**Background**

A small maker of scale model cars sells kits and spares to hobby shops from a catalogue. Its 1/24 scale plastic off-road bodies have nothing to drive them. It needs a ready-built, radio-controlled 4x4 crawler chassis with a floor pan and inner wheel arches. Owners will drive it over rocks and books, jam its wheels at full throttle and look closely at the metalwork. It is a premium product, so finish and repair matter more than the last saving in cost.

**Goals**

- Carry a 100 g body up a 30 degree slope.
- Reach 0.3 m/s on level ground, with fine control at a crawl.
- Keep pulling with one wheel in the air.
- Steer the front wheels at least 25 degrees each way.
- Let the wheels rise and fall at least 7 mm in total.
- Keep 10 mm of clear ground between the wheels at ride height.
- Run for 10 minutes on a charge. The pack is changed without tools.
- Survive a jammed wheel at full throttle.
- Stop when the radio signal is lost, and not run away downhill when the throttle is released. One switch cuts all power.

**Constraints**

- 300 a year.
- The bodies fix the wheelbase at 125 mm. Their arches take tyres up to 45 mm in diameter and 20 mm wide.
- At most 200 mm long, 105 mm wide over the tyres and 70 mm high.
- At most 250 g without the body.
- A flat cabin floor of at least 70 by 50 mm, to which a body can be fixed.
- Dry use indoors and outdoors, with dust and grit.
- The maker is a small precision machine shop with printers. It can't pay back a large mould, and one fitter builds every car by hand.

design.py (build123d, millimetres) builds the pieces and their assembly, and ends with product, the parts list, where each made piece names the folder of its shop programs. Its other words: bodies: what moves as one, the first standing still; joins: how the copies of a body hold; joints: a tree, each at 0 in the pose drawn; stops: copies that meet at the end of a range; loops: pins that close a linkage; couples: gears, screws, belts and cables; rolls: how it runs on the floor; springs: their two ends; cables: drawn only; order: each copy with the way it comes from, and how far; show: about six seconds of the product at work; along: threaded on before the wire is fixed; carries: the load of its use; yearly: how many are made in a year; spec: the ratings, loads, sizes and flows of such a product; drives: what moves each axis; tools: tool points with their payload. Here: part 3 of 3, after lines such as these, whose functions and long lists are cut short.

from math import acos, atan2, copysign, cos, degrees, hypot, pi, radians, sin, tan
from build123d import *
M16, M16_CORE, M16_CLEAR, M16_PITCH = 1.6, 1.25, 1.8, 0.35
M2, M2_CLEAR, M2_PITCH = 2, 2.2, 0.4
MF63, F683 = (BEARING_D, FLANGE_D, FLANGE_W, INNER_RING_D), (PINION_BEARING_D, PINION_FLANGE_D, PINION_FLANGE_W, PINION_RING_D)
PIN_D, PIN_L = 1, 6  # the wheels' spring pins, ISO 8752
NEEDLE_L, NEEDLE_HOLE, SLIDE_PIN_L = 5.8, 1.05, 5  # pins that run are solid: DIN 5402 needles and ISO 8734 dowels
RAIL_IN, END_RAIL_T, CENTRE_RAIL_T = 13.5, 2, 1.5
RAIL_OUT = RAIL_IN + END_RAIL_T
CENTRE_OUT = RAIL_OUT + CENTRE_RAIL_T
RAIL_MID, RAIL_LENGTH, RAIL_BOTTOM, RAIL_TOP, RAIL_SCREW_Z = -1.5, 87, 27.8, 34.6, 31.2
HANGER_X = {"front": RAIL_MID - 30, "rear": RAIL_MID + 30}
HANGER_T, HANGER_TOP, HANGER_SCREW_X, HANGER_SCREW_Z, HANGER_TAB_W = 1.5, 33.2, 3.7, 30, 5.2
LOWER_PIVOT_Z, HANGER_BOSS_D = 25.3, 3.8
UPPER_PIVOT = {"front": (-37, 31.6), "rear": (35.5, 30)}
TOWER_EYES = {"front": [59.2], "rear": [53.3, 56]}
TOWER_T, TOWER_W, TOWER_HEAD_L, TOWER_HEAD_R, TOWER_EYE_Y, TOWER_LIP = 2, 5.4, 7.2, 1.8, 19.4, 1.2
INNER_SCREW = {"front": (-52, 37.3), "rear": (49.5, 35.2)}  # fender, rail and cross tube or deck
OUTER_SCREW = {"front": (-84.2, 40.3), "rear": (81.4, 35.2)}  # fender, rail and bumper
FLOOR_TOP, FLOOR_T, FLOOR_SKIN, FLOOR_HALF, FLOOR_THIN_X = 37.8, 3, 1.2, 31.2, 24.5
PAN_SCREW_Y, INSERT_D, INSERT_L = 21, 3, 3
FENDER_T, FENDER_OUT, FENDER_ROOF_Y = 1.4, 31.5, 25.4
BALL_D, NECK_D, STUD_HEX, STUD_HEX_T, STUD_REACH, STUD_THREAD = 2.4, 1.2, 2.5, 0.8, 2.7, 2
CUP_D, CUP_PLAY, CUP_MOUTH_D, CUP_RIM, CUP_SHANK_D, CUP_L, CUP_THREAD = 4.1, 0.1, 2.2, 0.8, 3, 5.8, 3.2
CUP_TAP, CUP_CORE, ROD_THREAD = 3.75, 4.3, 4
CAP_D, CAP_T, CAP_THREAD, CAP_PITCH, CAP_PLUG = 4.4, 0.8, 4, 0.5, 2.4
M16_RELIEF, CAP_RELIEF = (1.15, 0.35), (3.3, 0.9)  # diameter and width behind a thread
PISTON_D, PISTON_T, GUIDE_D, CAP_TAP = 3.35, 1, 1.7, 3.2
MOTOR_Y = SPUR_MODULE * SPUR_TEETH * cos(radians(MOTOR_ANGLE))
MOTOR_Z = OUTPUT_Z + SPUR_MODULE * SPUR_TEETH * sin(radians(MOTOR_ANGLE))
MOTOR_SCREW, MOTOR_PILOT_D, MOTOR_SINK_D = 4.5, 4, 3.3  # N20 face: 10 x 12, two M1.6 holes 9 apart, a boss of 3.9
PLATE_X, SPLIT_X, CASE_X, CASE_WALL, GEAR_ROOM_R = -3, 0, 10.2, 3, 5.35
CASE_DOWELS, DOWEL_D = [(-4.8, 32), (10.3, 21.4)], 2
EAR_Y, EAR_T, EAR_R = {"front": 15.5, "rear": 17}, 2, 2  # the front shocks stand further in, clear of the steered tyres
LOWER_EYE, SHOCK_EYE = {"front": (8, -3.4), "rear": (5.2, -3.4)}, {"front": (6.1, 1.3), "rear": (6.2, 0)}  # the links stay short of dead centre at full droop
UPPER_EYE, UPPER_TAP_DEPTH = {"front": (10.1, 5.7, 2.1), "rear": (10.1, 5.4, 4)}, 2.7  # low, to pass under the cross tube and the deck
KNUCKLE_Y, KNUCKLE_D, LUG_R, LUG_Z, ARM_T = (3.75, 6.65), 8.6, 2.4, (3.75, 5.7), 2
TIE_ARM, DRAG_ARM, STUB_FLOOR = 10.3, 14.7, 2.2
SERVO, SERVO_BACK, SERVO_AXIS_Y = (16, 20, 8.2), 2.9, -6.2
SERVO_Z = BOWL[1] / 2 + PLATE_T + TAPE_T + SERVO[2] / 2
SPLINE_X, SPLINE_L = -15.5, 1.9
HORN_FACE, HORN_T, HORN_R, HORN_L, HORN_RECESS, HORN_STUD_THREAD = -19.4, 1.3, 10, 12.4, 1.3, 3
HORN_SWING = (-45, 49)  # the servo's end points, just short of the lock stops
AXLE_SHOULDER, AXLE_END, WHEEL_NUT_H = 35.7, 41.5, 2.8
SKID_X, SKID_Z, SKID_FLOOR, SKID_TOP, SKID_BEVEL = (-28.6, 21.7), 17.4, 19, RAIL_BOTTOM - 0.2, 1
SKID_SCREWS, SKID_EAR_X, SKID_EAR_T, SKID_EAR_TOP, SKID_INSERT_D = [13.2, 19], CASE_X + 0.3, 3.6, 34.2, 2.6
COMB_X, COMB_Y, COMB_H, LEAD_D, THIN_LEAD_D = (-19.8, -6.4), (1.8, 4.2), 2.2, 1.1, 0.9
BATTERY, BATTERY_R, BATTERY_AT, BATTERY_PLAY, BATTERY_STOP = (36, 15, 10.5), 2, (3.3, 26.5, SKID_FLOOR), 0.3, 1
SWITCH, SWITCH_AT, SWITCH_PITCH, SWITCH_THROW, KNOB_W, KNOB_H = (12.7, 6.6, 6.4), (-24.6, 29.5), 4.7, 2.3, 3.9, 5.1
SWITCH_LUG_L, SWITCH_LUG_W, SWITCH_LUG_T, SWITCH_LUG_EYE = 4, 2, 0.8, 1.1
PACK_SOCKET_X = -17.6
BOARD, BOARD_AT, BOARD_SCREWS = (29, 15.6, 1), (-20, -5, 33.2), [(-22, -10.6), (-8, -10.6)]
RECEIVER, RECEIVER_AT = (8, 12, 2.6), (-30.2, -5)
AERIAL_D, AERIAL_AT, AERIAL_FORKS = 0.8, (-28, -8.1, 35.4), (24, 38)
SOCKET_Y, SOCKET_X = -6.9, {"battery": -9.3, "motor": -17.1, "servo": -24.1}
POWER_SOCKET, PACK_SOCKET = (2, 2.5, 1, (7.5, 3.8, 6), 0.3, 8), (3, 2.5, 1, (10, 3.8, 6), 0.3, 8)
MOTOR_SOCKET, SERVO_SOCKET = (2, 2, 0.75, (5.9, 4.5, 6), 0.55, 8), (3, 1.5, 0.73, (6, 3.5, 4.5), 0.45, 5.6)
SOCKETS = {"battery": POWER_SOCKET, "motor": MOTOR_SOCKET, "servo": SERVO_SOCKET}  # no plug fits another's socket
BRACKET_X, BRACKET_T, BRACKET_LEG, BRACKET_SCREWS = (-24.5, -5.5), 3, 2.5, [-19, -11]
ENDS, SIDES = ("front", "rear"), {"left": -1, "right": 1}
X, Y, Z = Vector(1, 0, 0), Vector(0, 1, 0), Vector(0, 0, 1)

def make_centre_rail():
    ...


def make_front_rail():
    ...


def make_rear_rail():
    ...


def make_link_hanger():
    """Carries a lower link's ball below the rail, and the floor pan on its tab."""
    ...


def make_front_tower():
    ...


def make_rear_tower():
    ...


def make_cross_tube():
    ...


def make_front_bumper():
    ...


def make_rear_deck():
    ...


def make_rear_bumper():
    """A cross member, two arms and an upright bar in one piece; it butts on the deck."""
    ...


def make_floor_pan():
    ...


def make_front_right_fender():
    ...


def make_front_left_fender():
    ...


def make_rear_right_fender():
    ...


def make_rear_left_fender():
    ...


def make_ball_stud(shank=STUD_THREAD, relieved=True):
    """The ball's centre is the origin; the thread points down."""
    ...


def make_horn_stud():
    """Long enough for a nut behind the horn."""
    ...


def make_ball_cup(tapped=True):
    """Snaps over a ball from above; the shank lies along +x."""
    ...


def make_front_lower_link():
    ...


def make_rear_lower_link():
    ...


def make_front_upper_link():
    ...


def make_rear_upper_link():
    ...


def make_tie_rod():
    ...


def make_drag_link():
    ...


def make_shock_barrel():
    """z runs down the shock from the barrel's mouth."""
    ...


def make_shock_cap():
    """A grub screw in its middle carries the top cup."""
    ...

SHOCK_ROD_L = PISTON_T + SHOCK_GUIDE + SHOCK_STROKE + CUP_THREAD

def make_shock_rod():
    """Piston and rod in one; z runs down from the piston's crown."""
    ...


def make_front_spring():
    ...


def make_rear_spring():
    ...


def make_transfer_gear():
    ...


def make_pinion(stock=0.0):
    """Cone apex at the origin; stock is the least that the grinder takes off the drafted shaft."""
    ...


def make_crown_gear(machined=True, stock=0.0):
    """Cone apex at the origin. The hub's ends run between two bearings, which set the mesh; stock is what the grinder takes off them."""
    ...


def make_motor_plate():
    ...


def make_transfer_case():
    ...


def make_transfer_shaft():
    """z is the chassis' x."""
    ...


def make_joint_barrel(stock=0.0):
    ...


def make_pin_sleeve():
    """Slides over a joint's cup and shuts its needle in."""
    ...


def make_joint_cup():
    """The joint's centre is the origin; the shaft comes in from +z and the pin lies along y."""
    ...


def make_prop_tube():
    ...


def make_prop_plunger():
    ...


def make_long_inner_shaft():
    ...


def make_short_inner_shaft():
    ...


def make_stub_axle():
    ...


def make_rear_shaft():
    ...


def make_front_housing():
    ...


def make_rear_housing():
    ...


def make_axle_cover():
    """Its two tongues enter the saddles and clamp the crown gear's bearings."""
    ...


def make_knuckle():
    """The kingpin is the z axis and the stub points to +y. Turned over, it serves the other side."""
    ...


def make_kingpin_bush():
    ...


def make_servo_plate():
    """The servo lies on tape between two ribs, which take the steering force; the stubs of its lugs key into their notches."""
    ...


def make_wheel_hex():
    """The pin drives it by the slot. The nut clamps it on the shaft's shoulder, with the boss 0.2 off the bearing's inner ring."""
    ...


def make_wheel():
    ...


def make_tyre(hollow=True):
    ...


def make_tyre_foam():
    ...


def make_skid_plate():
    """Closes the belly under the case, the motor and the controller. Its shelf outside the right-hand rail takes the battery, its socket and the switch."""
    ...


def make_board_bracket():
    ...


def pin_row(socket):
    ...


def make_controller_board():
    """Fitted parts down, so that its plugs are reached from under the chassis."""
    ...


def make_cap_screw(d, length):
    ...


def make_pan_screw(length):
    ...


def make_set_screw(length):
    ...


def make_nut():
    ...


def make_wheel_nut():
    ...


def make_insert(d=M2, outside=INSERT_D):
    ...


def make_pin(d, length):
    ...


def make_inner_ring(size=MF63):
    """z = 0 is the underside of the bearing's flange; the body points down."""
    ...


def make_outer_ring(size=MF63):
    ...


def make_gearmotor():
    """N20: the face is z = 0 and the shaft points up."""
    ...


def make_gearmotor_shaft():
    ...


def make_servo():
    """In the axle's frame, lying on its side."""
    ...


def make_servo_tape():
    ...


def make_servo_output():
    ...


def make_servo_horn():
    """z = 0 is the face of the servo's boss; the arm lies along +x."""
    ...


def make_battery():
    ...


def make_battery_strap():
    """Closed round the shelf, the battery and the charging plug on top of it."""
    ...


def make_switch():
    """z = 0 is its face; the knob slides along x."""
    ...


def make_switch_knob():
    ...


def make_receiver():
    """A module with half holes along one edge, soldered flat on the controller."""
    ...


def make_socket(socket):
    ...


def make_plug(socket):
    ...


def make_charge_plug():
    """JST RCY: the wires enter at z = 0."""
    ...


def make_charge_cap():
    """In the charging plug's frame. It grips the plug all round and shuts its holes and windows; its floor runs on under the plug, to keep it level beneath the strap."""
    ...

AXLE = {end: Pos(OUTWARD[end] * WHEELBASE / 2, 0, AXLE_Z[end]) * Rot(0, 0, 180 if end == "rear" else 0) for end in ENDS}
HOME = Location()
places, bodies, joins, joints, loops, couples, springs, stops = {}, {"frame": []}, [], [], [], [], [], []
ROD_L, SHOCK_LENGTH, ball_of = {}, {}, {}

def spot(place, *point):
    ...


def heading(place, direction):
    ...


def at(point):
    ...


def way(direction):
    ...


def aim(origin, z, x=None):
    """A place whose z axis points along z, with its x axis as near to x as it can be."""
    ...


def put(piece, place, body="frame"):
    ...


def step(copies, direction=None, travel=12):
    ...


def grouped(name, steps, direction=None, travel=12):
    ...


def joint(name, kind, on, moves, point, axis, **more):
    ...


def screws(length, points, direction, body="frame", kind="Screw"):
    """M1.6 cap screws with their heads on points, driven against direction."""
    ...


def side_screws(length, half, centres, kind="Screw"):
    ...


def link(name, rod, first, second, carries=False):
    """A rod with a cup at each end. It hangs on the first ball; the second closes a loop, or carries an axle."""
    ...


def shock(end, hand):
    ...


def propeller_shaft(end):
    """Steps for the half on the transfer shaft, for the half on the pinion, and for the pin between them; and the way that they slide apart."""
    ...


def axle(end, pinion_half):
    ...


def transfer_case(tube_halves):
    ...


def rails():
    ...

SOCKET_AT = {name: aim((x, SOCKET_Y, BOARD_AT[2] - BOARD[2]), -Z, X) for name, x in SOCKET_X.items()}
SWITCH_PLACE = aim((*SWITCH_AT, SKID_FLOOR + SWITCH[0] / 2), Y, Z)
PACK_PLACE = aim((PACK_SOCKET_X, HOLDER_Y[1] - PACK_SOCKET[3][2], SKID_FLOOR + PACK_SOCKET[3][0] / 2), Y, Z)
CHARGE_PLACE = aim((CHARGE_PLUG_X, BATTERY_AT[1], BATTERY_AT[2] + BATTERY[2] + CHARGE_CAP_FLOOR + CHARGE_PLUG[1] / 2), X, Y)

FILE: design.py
def electrics():
    board, receiver = put("Controller board", aim(BOARD_AT, -Z, X)), put("Receiver", Pos(*RECEIVER_AT, BOARD_AT[2]))
    kinds = {"battery": "Power", "motor": "Motor", "servo": "Servo"}
    sockets, plugs = ([put(f"{kind} {half}", SOCKET_AT[name]) for name, kind in kinds.items()] for half in ("socket", "plug"))
    joins.extend([part, board, "solder"] for part in (receiver, *sockets))
    joins.extend([plug, socket, "press"] for plug, socket in zip(plugs, sockets))  # keyed, and held by their contacts and a detent
    last.append(step(plugs, -Z, 8))
    steps = [step(board), step(sockets, -Z, 4), step(receiver, Z, 4), step(put("Board bracket", HOME), Z), screws(4, [(x, y, BOARD_AT[2] - BOARD[2]) for x, y in BOARD_SCREWS], -Z)]
    return [*grouped("controller", steps, Z, 16), screws(4, [(x, -CENTRE_OUT, RAIL_SCREW_Z) for x in BRACKET_SCREWS], -Y)]


def belly():
    """The skid plate goes on last. The battery then slides in from the side and is strapped and plugged without tools."""
    skid, switch, socket = put("Skid plate", HOME), put("Switch", SWITCH_PLACE), put("Battery socket", PACK_PLACE)
    knob, plug = put("Switch knob", SWITCH_PLACE * Pos(-SWITCH_THROW / 2, 0, 0), "switch"), put("Battery plug", PACK_PLACE)
    battery, strap = put("Battery", Pos(BATTERY_AT)), put("Battery strap", HOME)
    charge_plug, charge_cap = put("Charge plug", CHARGE_PLACE), put("Charge cap", CHARGE_PLACE)
    joins.extend([[switch, skid, "glue"], [socket, skid, "glue"], [plug, socket, "press"], [strap, skid, "tie"], [strap, battery, "tie"], [strap, charge_plug, "tie"], [charge_cap, charge_plug, "press"]])
    joint("switch", "slide", "frame", "switch", SWITCH_PLACE.position, Z, range=[0, SWITCH_THROW], holds_by=[knob, switch])
    stops.extend({"joint": "switch", "at": end, "between": [knob, switch]} for end in (0, SWITCH_THROW))
    steps = [step(skid)]
    for k in SIDES.values():
        inserts = [put("Skid insert", aim((x, k * RAIL_OUT, RAIL_SCREW_Z), k * Y)) for x in SKID_SCREWS]
        joins.extend([insert, skid, "press"] for insert in inserts)
        steps.append(step(inserts, k * Y, 4))
    return [*grouped("skid", [*steps, step([switch, knob], Z), step(socket, Z)], -Z, 20), *side_screws(4, CENTRE_OUT, [(x, RAIL_SCREW_Z) for x in SKID_SCREWS]),
            step(battery, Y, 20), *grouped("charge plug", [step(charge_plug), step(charge_cap, X, 18)], Y, 20), {"put": [strap], "in_place": "tied"}, step(plug, Y, 8)]


def bodywork():
    x, z = INNER_SCREW["front"]
    steps = [step(put("Cross tube", aim((x, 0, z), Y)), Z), step(put("Front bumper", HOME), Z), step(put("Rear bumper", HOME), X)]
    for end in ENDS:
        steps += [step(put(f"{end.title()} {hand} fender", HOME), k * Y, 20) for hand, k in SIDES.items()]
        steps += side_screws(6, RAIL_OUT + FENDER_T, [INNER_SCREW[end]])
        steps += side_screws(6, RAIL_OUT + FENDER_T, [OUTER_SCREW[end]], "Bright screw" if end == "front" else "Screw")
    pan, points = put("Floor pan", HOME), [(x, k * PAN_SCREW_Y) for x in HANGER_X.values() for k in SIDES.values()]
    inserts = [put("Insert", aim((x, y, HANGER_TOP), -Z)) for x, y in points]
    joins.extend([insert, pan, "press"] for insert in inserts)  # knurled, and melted in with a soldering iron
    return [*steps, *grouped("floor", [step(pan), step(inserts, -Z, 5)], Z, 25), step([put("Screw M2x4", aim((x, y, HANGER_TOP - HANGER_T), -Z)) for x, y in points], -Z, 6)]


def suspension(end):
    steps = []
    for hand in SIDES:
        steps += link(f"{end} {hand} lower link", f"{end.title()} lower link", f"{end} {hand} lower frame", f"{end} {hand} lower axle", carries=hand == "left")
        steps += link(f"{end} {hand} upper link", f"{end.title()} upper link", f"{end} {hand} upper frame", f"{end} {hand} upper axle")
    return steps + [s for hand in SIDES for s in shock(end, hand)]


wheels, last, shafts = [], [], {end: propeller_shaft(end) for end in ENDS}
order = transfer_case(shafts["front"][0] + shafts["rear"][0]) + rails() + electrics()
for end in ENDS:
    order += [*grouped(f"{end} axle", axle(end, shafts[end][1]), shafts[end][3], 14), shafts[end][2], *suspension(end)]
order += bodywork() + wheels + last + belly()


def copies(piece, shape):
    return [place * shape for place in places[piece]]


if __name__ == "__main__":
    assembly = Compound(children=[
        *copies("Floor pan", make_floor_pan()),  # Floor pan
        *copies("Front left fender", make_front_left_fender()),  # Front left fender
        *copies("Front right fender", make_front_right_fender()),  # Front right fender
        *copies("Rear left fender", make_rear_left_fender()),  # Rear left fender
        *copies("Rear right fender", make_rear_right_fender()),  # Rear right fender
        *copies("Centre rail", make_centre_rail()),  # Centre rail
        *copies("Front rail", make_front_rail()),  # Front rail
        *copies("Rear rail", make_rear_rail()),  # Rear rail
        *copies("Link hanger", make_link_hanger()),  # Link hanger
        *copies("Front tower", make_front_tower()),  # Front tower
        *copies("Rear tower", make_rear_tower()),  # Rear tower
        *copies("Cross tube", make_cross_tube()),  # Cross tube
        *copies("Front bumper", make_front_bumper()),  # Front bumper
        *copies("Rear bumper", make_rear_bumper()),  # Rear bumper
        *copies("Rear deck", make_rear_deck()),  # Rear deck
        *copies("Ball stud", make_ball_stud()),  # Ball stud
        *copies("Horn stud", make_horn_stud()),  # Horn stud
        *copies("Ball cup", make_ball_cup()),  # Ball cup
        *copies("Front lower link", make_front_lower_link()),  # Front lower link
        *copies("Rear lower link", make_rear_lower_link()),  # Rear lower link
        *copies("Front upper link", make_front_upper_link()),  # Front upper link
        *copies("Rear upper link", make_rear_upper_link()),  # Rear upper link
        *copies("Tie rod", make_tie_rod()),  # Tie rod
        *copies("Drag link", make_drag_link()),  # Drag link
        *copies("Shock barrel", make_shock_barrel()),  # Shock barrel
        *copies("Shock cap", make_shock_cap()),  # Shock cap
        *copies("Shock rod", make_shock_rod()),  # Shock rod
        *copies("Front spring", make_front_spring()),  # Front spring
        *copies("Rear spring", make_rear_spring()),  # Rear spring
        *copies("Motor plate", make_motor_plate()),  # Motor plate
        *copies("Transfer case", make_transfer_case()),  # Transfer case
        *copies("Transfer gear", make_transfer_gear()),  # Transfer gear
        *copies("Transfer shaft", make_transfer_shaft()),  # Transfer shaft
        *copies("Joint cup", make_joint_cup()),  # Joint cup
        *copies("Joint barrel", make_joint_barrel()),  # Joint barrel
        *copies("Pin sleeve", make_pin_sleeve()),  # Pin sleeve
        *copies("Prop tube", make_prop_tube()),  # Prop tube
        *copies("Prop plunger", make_prop_plunger()),  # Prop plunger
        *copies("Front housing", make_front_housing()),  # Front housing
        *copies("Rear housing", make_rear_housing()),  # Rear housing
        *copies("Axle cover", make_axle_cover()),  # Axle cover
        *copies("Pinion", make_pinion()),  # Pinion
        *copies("Crown gear", make_crown_gear()),  # Crown gear
        *copies("Long inner shaft", make_long_inner_shaft()),  # Long inner shaft
        *copies("Short inner shaft", make_short_inner_shaft()),  # Short inner shaft
        *copies("Stub axle", make_stub_axle()),  # Stub axle
        *copies("Rear shaft", make_rear_shaft()),  # Rear shaft
        *copies("Knuckle", make_knuckle()),  # Knuckle
        *copies("Kingpin bush", make_kingpin_bush()),  # Kingpin bush
        *copies("Servo plate", make_servo_plate()),  # Servo plate
        *copies("Wheel hex", make_wheel_hex()),  # Wheel hex
        *copies("Wheel", make_wheel()),  # Wheel
        *copies("Tyre", make_tyre()),  # Tyre
        *copies("Tyre foam", make_tyre_foam()),  # Tyre foam
        *copies("Skid plate", make_skid_plate()),  # Skid plate
        *copies("Board bracket", make_board_bracket()),  # Board bracket
        *copies("Controller board", make_controller_board()),  # Controller board
        *copies("Gearmotor", make_gearmotor()),  # Gearmotor
        *copies("Gearmotor shaft", make_gearmotor_shaft()),  # Gearmotor shaft
        *copies("Servo", make_servo()),  # Servo
        *copies("Servo tape", make_servo_tape()),  # Servo tape
        *copies("Servo output", make_servo_output()),  # Servo output
        *copies("Servo horn", make_servo_horn()),  # Servo horn
        *copies("Battery", make_battery()),  # Battery
        *copies("Battery strap", make_battery_strap()),  # Battery strap
        *copies("Battery socket", make_socket(PACK_SOCKET)),  # Battery socket
        *copies("Battery plug", make_plug(PACK_SOCKET)),  # Battery plug
        *copies("Switch", make_switch()),  # Switch
        *copies("Switch knob", make_switch_knob()),  # Switch knob
        *copies("Receiver", make_receiver()),  # Receiver
        *copies("Power socket", make_socket(POWER_SOCKET)),  # Power socket
        *copies("Power plug", make_plug(POWER_SOCKET)),  # Power plug
        *copies("Motor socket", make_socket(MOTOR_SOCKET)),  # Motor socket
        *copies("Motor plug", make_plug(MOTOR_SOCKET)),  # Motor plug
        *copies("Servo socket", make_socket(SERVO_SOCKET)),  # Servo socket
        *copies("Servo plug", make_plug(SERVO_SOCKET)),  # Servo plug
        *copies("Charge plug", make_charge_plug()),  # Charge plug
        *copies("Charge cap", make_charge_cap()),  # Charge cap
        *copies("Bearing inner ring", make_inner_ring()),  # Bearing inner ring
        *copies("Bearing outer ring", make_outer_ring()),  # Bearing outer ring
        *copies("Pinion bearing inner ring", make_inner_ring(F683)),  # Pinion bearing inner ring
        *copies("Pinion bearing outer ring", make_outer_ring(F683)),  # Pinion bearing outer ring
        *copies("Screw M1.6x3", make_cap_screw(M16, 3)),  # Screw M1.6x3
        *copies("Screw M1.6x4", make_cap_screw(M16, 4)),  # Screw M1.6x4
        *copies("Screw M1.6x5", make_cap_screw(M16, 5)),  # Screw M1.6x5
        *copies("Screw M1.6x6", make_cap_screw(M16, 6)),  # Screw M1.6x6
        *copies("Bright screw M1.6x6", make_cap_screw(M16, 6)),  # Bright screw M1.6x6
        *copies("Screw M2x4", make_cap_screw(M2, 4)),  # Screw M2x4
        *copies("Pan screw", make_pan_screw(3)),  # Pan screw
        *copies("Set screw", make_set_screw(2)),  # Set screw
        *copies("Cap stud", make_set_screw(6)),  # Cap stud
        *copies("Nut M1.6", make_nut()),  # Nut M1.6
        *copies("Wheel nut", make_wheel_nut()),  # Wheel nut
        *copies("Insert", make_insert()),  # Insert
        *copies("Skid insert", make_insert(M16, SKID_INSERT_D)),  # Skid insert
        *copies("Spring pin", make_pin(PIN_D, PIN_L)),  # Spring pin
        *copies("Joint needle", make_pin(PIN_D, NEEDLE_L)),  # Joint needle
        *copies("Slide pin", make_pin(PIN_D, SLIDE_PIN_L)),  # Slide pin
        *copies("Dowel", make_pin(DOWEL_D, 4)),  # Dowel
    ])

def made(material, finish, *names, **more):
    return {name: {"folder": name.lower().replace(" ", "_"), "material": material, "finish": finish, **more} for name in names}


def thread(male, start, end, d=M16, pitch=M16_PITCH):
    return {"male": male, "d": d, "pitch": pitch, "from": list(start), "to": list(end)}


ALLOY, BRASS = "aluminium 6061-T6", "brass C360"
STEEL, ALLOY_STEEL, STUD_STEEL = "free-cutting steel 11SMnPb30", "alloy steel 42CrMo4", "bolt steel 23MnB4"
BLACK, RED, GREY = "#1c1d20 anodised aluminium", "#c8201c anodised aluminium", "#58595c anodised aluminium"
GEARMOTOR, SERVO_UNIT = "N20 gear motor 50:1, 6 V 1.6 A, 625 rpm", "sub-micro servo 3.7 g, 5 V 0.3 A, 0.07 N m"
FLANGED_BEARING, PINION_BEARING, SLIDE_SWITCH = "flanged ball bearing MF63 3x6x2", "flanged ball bearing F683 3x7x2", "power slide switch C&K 1101M2S3ZQE2, silver contacts, 6 A at 28 V DC"
RODS = list(ROD_L)

pieces = {
    **made("PETG", "#2b2c31 plastic", "Floor pan", "Front left fender", "Front right fender", "Rear left fender", "Rear right fender", "Skid plate", "Charge cap"),
    **made(ALLOY, BLACK, "Centre rail", "Front rail", "Rear rail", "Link hanger", "Front tower", "Rear tower", "Cross tube", "Front bumper", "Rear bumper", "Rear deck", "Motor plate", "Transfer case",
           "Front housing", "Rear housing", "Knuckle", "Wheel", "Board bracket"),
    **made(ALLOY, RED, "Servo plate", "Axle cover"),
    **made(ALLOY, GREY, "Shock barrel"),
    **made(ALLOY, "aluminium", "Wheel hex"),
    **made(STUD_STEEL, "brass", "Ball stud"),
    **made(BRASS, "brass", "Horn stud", "Shock cap", "Shock rod", "Transfer gear", "Kingpin bush", "Pin sleeve"),
    **made(STEEL, "blackened steel", *RODS, "Transfer shaft", "Joint cup", "Prop tube", "Prop plunger", "Stub axle", "Rear shaft"),
    **made(ALLOY_STEEL, "blackened steel", "Long inner shaft", "Short inner shaft"),  # hardened: a jammed wheel puts 430 MPa on the ball's cheeks
    **made(ALLOY_STEEL, "steel", "Pinion", "Crown gear", "Joint barrel"),
    **made("stainless steel 304", "stainless steel", "Front spring", "Rear spring"),
    **made("PA6", "black plastic", "Ball cup", flexible=True),  # conditioned in water, so that the lip opens 9% over its ball
    **made("rubber NR", "black rubber", "Tyre"),
    **made("foam", "#e8e0c0 plastic", "Tyre foam"),
    **made("FR4", "green plastic", "Controller board"),
    "Gearmotor": {"bought": GEARMOTOR, "finish": "steel", "material": "steel", "grams": 9.3, "threads": [thread(False, (k * MOTOR_SCREW, 0, 0), (k * MOTOR_SCREW, 0, -2)) for k in (-1, 1)]},
    "Gearmotor shaft": {"bought": GEARMOTOR, "finish": "steel", "material": "steel", "grams": 0.7},
    "Servo": {"bought": SERVO_UNIT, "finish": "#6f8fc4 plastic", "material": "PC", "grams": 3.5},
    "Servo output": {"bought": SERVO_UNIT, "finish": "white plastic", "material": "acetal (POM)", "grams": 0.2, "threads": [thread(False, (0, 0, SPLINE_L), (0, 0, SPLINE_L - 3))]},
    "Servo horn": {"bought": "servo horn 15T, as sold with the servo", "finish": "white plastic", "material": "PA6", "grams": 0.2},
    "Servo tape": {"bought": "double-sided servo tape 0.2, peelable", "finish": "black plastic", "material": "PET", "grams": 0.06},
    "Battery": {"bought": "2S lithium polymer battery 7.4 V 140 mAh 25C in a shrink sleeve, with JST EH balance lead and JST RCY lead", "finish": "#2a2b2e plastic", "material": "PVC", "grams": 10.5},
    "Battery strap": {"bought": "hook-and-loop strap 6 x 80", "finish": "black plastic", "material": "fabric", "grams": 0.2},
    "Battery socket": {"bought": "connector socket JST B3B-EH-A, 3 A", "finish": "white plastic", "material": "PA6", "grams": 0.15},
    "Battery plug": {"bought": "connector plug JST EHR-3, 3 A", "finish": "white plastic", "material": "PA6", "grams": 0.15},
    "Switch": {"bought": SLIDE_SWITCH, "finish": "stainless steel", "material": "bakelite", "grams": 1.8},
    "Switch knob": {"bought": SLIDE_SWITCH, "finish": "black plastic", "material": "PA6", "grams": 0.2},
    "Receiver": {"bought": "2.4 GHz receiver module with wire aerial, 2 channels, 5 V 30 mA", "finish": "black plastic", "material": "FR4", "grams": 0.5},
    "Power socket": {"bought": "connector socket JST B2B-EH-A, 3 A", "finish": "white plastic", "material": "PA6", "grams": 0.1},
    "Power plug": {"bought": "connector plug JST EHR-2, 3 A", "finish": "white plastic", "material": "PA6", "grams": 0.1},
    "Motor socket": {"bought": "connector socket JST B2B-PH-K, 2 A", "finish": "white plastic", "material": "PA6", "grams": 0.1},
    "Motor plug": {"bought": "connector plug JST PHR-2, 2 A", "finish": "white plastic", "material": "PA6", "grams": 0.1},
    "Servo socket": {"bought": "connector socket JST B3B-ZR, 1 A", "finish": "white plastic", "material": "PA6", "grams": 0.08},
    "Servo plug": {"bought": "connector plug JST ZHR-3, 1 A", "finish": "white plastic", "material": "PA6", "grams": 0.06},
    "Charge plug": {"bought": "connector plug JST RCY, 2 poles, 3 A", "finish": "black plastic", "material": "PA6", "grams": 0.4},
    "Bearing inner ring": {"bought": FLANGED_BEARING, "finish": "steel", "material": "bearing steel 100Cr6", "grams": 0.07},
    "Bearing outer ring": {"bought": FLANGED_BEARING, "finish": "steel", "material": "bearing steel 100Cr6", "grams": 0.19},
    "Pinion bearing inner ring": {"bought": PINION_BEARING, "finish": "steel", "material": "bearing steel 100Cr6", "grams": 0.1},
    "Pinion bearing outer ring": {"bought": PINION_BEARING, "finish": "steel", "material": "bearing steel 100Cr6", "grams": 0.27},
    **{f"Screw M1.6x{length}": {"bought": f"ISO4762 M1.6x{length}"} for length in (3, 4, 5, 6)},
    "Bright screw M1.6x6": {"bought": "ISO4762 M1.6x6", "finish": "stainless steel"},
    "Screw M2x4": {"bought": "ISO4762 M2x4"},
    "Pan screw": {"bought": "ISO7045 M1.6x3", "finish": "stainless steel"},
    "Set screw": {"bought": "ISO4026 M1.6x2"},
    "Cap stud": {"bought": "ISO4026 M1.6x6"},
    "Nut M1.6": {"bought": "ISO4032 M1.6", "finish": "zinc steel"},
    "Wheel nut": {"bought": "nylon lock nut M2, 4 across flats, 2.8 high", "finish": "blackened steel", "material": "steel", "grams": 0.17,
                  "threads": [thread(False, (0, 0, 0), (0, 0, WHEEL_NUT_H), M2, M2_PITCH)]},
    "Insert": {"bought": "INSERT M2x3"},
    "Skid insert": {"bought": "INSERT M1.6x3"},
    "Spring pin": {"bought": "spring pin ISO 8752 1x6", "finish": "steel", "material": "spring steel", "grams": 0.03},
    "Joint needle": {"bought": "needle roller pin DIN 5402 1x5.8, hardened", "finish": "steel", "material": "bearing steel 100Cr6", "grams": 0.035},
    "Slide pin": {"bought": "dowel pin ISO 8734 1x5, hardened", "finish": "steel", "material": "bearing steel 100Cr6", "grams": 0.03},
    "Dowel": {"bought": "spring pin ISO 8752 2x4", "finish": "steel", "material": "spring steel", "grams": 0.07},
}

# The threads by which made pieces screw together. A link's cups can't turn once they are on their balls, and its rod is stiff in the nylon.
for name, length in ROD_L.items():
    pieces[name]["threads"] = [thread(True, (0, 0, k * length / 2), (0, 0, k * (length / 2 - ROD_THREAD))) for k in (-1, 1)]
pieces["Ball cup"]["threads"] = [thread(False, (CUP_L, 0, 0), (CUP_L - CUP_TAP, 0, 0))]
pieces["Ball stud"]["threads"] = [thread(True, (0, 0, -STUD_REACH), (0, 0, -STUD_REACH - STUD_THREAD))]
pieces["Horn stud"]["threads"] = [thread(True, (0, 0, -STUD_REACH - HORN_T + M16_PITCH), (0, 0, -STUD_REACH - HORN_STUD_THREAD))]
pieces["Shock cap"]["threads"] = [thread(True, (0, 0, CAP_RELIEF[1]), (0, 0, CAP_PLUG), CAP_THREAD, CAP_PITCH)]
pieces["Shock barrel"]["threads"] = [thread(False, (0, 0, 0), (0, 0, CAP_TAP), CAP_THREAD, CAP_PITCH)]
pieces["Shock rod"]["threads"] = [thread(True, (0, 0, SHOCK_ROD_L), (0, 0, SHOCK_ROD_L - ROD_THREAD))]
for end in ENDS:
    eye_x, eye_y, seat = UPPER_EYE[end]
    pieces[f"{end.title()} rail"]["threads"] = [thread(False, (*UPPER_PIVOT[end], 0), (*UPPER_PIVOT[end], END_RAIL_T))]
    pieces[f"{end.title()} tower"]["threads"] = [thread(False, (-TOWER_HEAD_L / 2, TOWER_EYE_Y, z), (TOWER_HEAD_L / 2, TOWER_EYE_Y, z)) for z in TOWER_EYES[end]]
    pieces[f"{end.title()} housing"]["threads"] = [*[thread(False, (x, k * EAR_Y[end], z), (x, k * (EAR_Y[end] + EAR_T), z)) for x, z in (LOWER_EYE[end], SHOCK_EYE[end]) for k in (-1, 1)],
                                                   *[thread(False, (eye_x, k * eye_y, seat - UPPER_TAP_DEPTH), (eye_x, k * eye_y, seat)) for k in (-1, 1)]]
pieces["Link hanger"]["threads"] = [thread(False, (0, CENTRE_OUT, LOWER_PIVOT_Z), (0, CENTRE_OUT + STUD_THREAD, LOWER_PIVOT_Z))]
pieces["Knuckle"]["threads"] = [thread(False, (-x, 0, -ARM_T / 2), (-x, 0, ARM_T / 2)) for x in (TIE_ARM, DRAG_ARM)]


def lead(d, colour, *points):
    """A wire through (body, place, direction)."""
    return {"d": d, "finish": f"{colour} plastic", "through": [[body, at(place), way(direction)] for body, place, direction in points]}


def plugged(name, pin):
    """Where a wire enters its plug."""
    return ("frame", spot(SOCKET_AT[name], pin_row(SOCKETS[name])[pin], 0, SOCKETS[name][-1]), Z)


def wiring():
    wires, terminal, pack_end = [], PLATE_X - 25.5, BATTERY_AT[0] - BATTERY[0] / 2

    def belly_run(name, pin, d):
        """Through the comb, under the propeller shaft and up into a plug."""
        x, z = SOCKET_X[name] + pin_row(SOCKETS[name])[pin], SKID_FLOOR + d / 2 + 0.05
        return [("frame", (x, COMB_Y[1], z), -Y), ("frame", (x, SOCKET_Y + 4.2, z), -Y), plugged(name, pin)]

    socket_pins = [spot(PACK_PLACE, x, 0, -2.4) for x in pin_row(PACK_SOCKET)]
    # The battery feeds the switch's lowest lug, so that the spare one beside the hanger's screw is never live.
    feed_lug, common_lug = (spot(SWITCH_PLACE, k * SWITCH_PITCH, 0, -SWITCH[2] - SWITCH_LUG_L) for k in (-1, 0))
    red, black, low = "#c01818", "#141414", SKID_FLOOR + 0.7
    wires.append(lead(LEAD_D, red, ("frame", socket_pins[2], -Y), ("frame", (-21.1, 14.6, 23.6), (-1, 0, -0.8)), ("frame", feed_lug, Y)))
    wires.append(lead(LEAD_D, red, ("frame", common_lug, -Y), ("frame", (-24.4, 14, 22.6), (0.3, -0.6, -0.8)), ("frame", (-18, 11, low), (1, -0.3, 0)), *belly_run("battery", 0, LEAD_D)))
    wires.append(lead(LEAD_D, black, ("frame", socket_pins[0], -Y), ("frame", (PACK_SOCKET_X, 17.5, 20.9), -Y), ("frame", (-12.7, 11.6, low), (1, -0.6, 0)), *belly_run("battery", 1, LEAD_D)))
    for k, colour in enumerate((red, black)):
        y = MOTOR_Y - 0.7 + 1.4 * k
        wires.append(lead(THIN_LEAD_D, colour, ("frame", (terminal, y, MOTOR_Z + 3.5 - 7 * k), (-0.35, 0, -1)), ("frame", (-29.5 + 0.3 * k, y, 23.3), -Z), ("frame", (-25.4, y, low - 0.1), X),
                          *belly_run("motor", k, THIN_LEAD_D)))
        wires.append(lead(LEAD_D, colour, ("frame", (pack_end, 21.9 - 1.3 * k, 28), -X), ("frame", (-17.6, 22.1 - 1.3 * k, 30.4), Z), ("frame", (-14.6, 22.5 - 1.3 * k, 32.6), (1, 0.2, 0)),
                          ("frame", spot(CHARGE_PLACE, 1.25 - 2.5 * k, 0, 0), heading(CHARGE_PLACE, Z))))
    for k, colour in enumerate((red, "#e6e6e6", black)):
        end = spot(PACK_PLACE, pin_row(PACK_SOCKET)[2 - k], 0, PACK_SOCKET[-1])
        top = Vector(end.X, end.Y, 31.2 + k)
        wires.append(lead(THIN_LEAD_D, colour, ("frame", (pack_end, 26.6 - 1.1 * k, 28.8), (-1, 0.2, 1)), ("frame", top, Y), ("frame", (top + end) / 2 + Y * (top.Z - end.Z) / 2, -Z), ("frame", end, -Y)))
    for k, colour in enumerate(("#e08a14", "#b3261a", "#4a2a18")):
        y, back = 0.8 * k, spot(AXLE["front"], SERVO_BACK, 0, SERVO_Z + 2)
        wires.append(lead(0.8, colour, ("front axle", back + Y * (y - 9), X), ("front axle", back + Vector(6, y - 11.4, -5), (0.05, -0.2, -1)), ("frame", (-47.5, y - 10.4, 20.6), (1, 0, -0.6)),
                          ("frame", (-35, y - 11.6, 17.2), X), ("frame", (-27.3 + k, y - 9.6, 20.6 - 0.4 * k), (0.6, 0.3, 0.7)), plugged("servo", k)))
    _, y, z = AERIAL_AT
    wires.append(lead(AERIAL_D, "#8a8c90", ("frame", AERIAL_AT, X), ("frame", (CASE_X, y, z), X), *[("frame", (x + k * 2, 0, z), X) for x, k in zip(AERIAL_FORKS, (-1, 1))]))
    return wires


TWIST = {"front left": 5, "front right": -3.2, "rear left": -1.8, "rear right": 6}


def act(seconds, motor, steering=0, twist=0):
    return {"move": {"motor": motor, "steering": steering, **{f"{corner} shock stroke": twist * mm for corner, mm in TWIST.items()}}, "seconds": seconds, "steady": True}


product = {
    "name": "1/24 scale 4x4 crawler chassis with floor pan",
    "yearly": 300,
    "pieces": pieces,
    "bodies": bodies,
    "joins": joins,  # the set screws, kingpin screws, studs, shock caps and plain nuts also get a drop of threadlocker
    "joints": joints,
    "stops": stops,
    "loops": loops,
    "couples": couples,
    "springs": springs,
    # 625 rpm through the spur pair (1:1) and the bevels (8:30) turns the wheels at 167 rpm, which is 0.36 m/s. At its limit of 1 A the motor gives them 0.25 N m.
    # A climb of 30 degrees with a body of 100 g puts 8.7 N mm in the propeller shafts, which twists the chassis 2.5 degrees against its springs. Gears and joints run in grease.
    "drives": [{"joint": "motor", "by": ["Gearmotor-1", "Gearmotor shaft-1"], "rated": 0.027, "peak": 0.066, "speed": 3750},
               {"joint": "steering", "by": ["Servo-1", "Servo output-1"], "rated": 0.025, "peak": 0.07, "speed": 600}],
    "tools": [{"on": "Floor pan-1", "at": at((RAIL_MID, 0, FLOOR_TOP)), "payload_kg": 0.1}],
    "carries": [{"on": ["Floor pan-1"], "newtons": 1}],
    # 7.4 V (8.4 V when full), 3 A: the battery, by its balance plug, the slide switch (6 A at 28 V DC) in the red lead, J1 and a 2 A fuse. At the motor's limit 1.3 A flows; with the bridge stuck on, 2.3 A.
    # Stop button: the slide switch, under the floor's right-hand edge; it cuts the motor and the servo.
    # Motor: an H-bridge of four transistors, by J2, which brakes it at neutral. The microcontroller reads the bridge's shunt and limits it to 6 V and 1 A;
    # it stops it on loss of signal, at 6.4 V, and after 2 s of stall.
    # 5 V, 1 A: a step-down converter; it feeds the microcontroller, the receiver on the board's back, and the servo (0.3 A) by J3.
    # Steering pulse: receiver channel 1 to J3, by the orange lead; the servo has its own potentiometer. Throttle: channel 2 to the microcontroller.
    # The receiver's aerial is a coaxial lead whose bare last 31 mm lie under the floor, behind the case. The battery is taken out and charged by its RCY and balance leads.
    "cables": wiring(),
    "order": order,
    "rolls": {"along": [-1, 0, 0], "wheels": [["rear wheels", "Tyre-3"], ["rear wheels", "Tyre-4"]], "driven_by": "rear wheels"},
    "spec": {"grams": 200,
             "size": [180, None, 61], "volts": 7.4,
             "loads": [{"joint": "rear wheels", "newton_metres": 0.31}, {"joint": "front wheels", "newton_metres": 0.31}]},  # one axle jammed, with a quarter over the motor's limit for the shock
    "show": [act(1, 100), act(1, 200, HORN_SWING[1]), act(1.5, 350, HORN_SWING[0]), act(1, 450, HORN_SWING[0], twist=1), act(1.5, 600, twist=-0.3)],
}
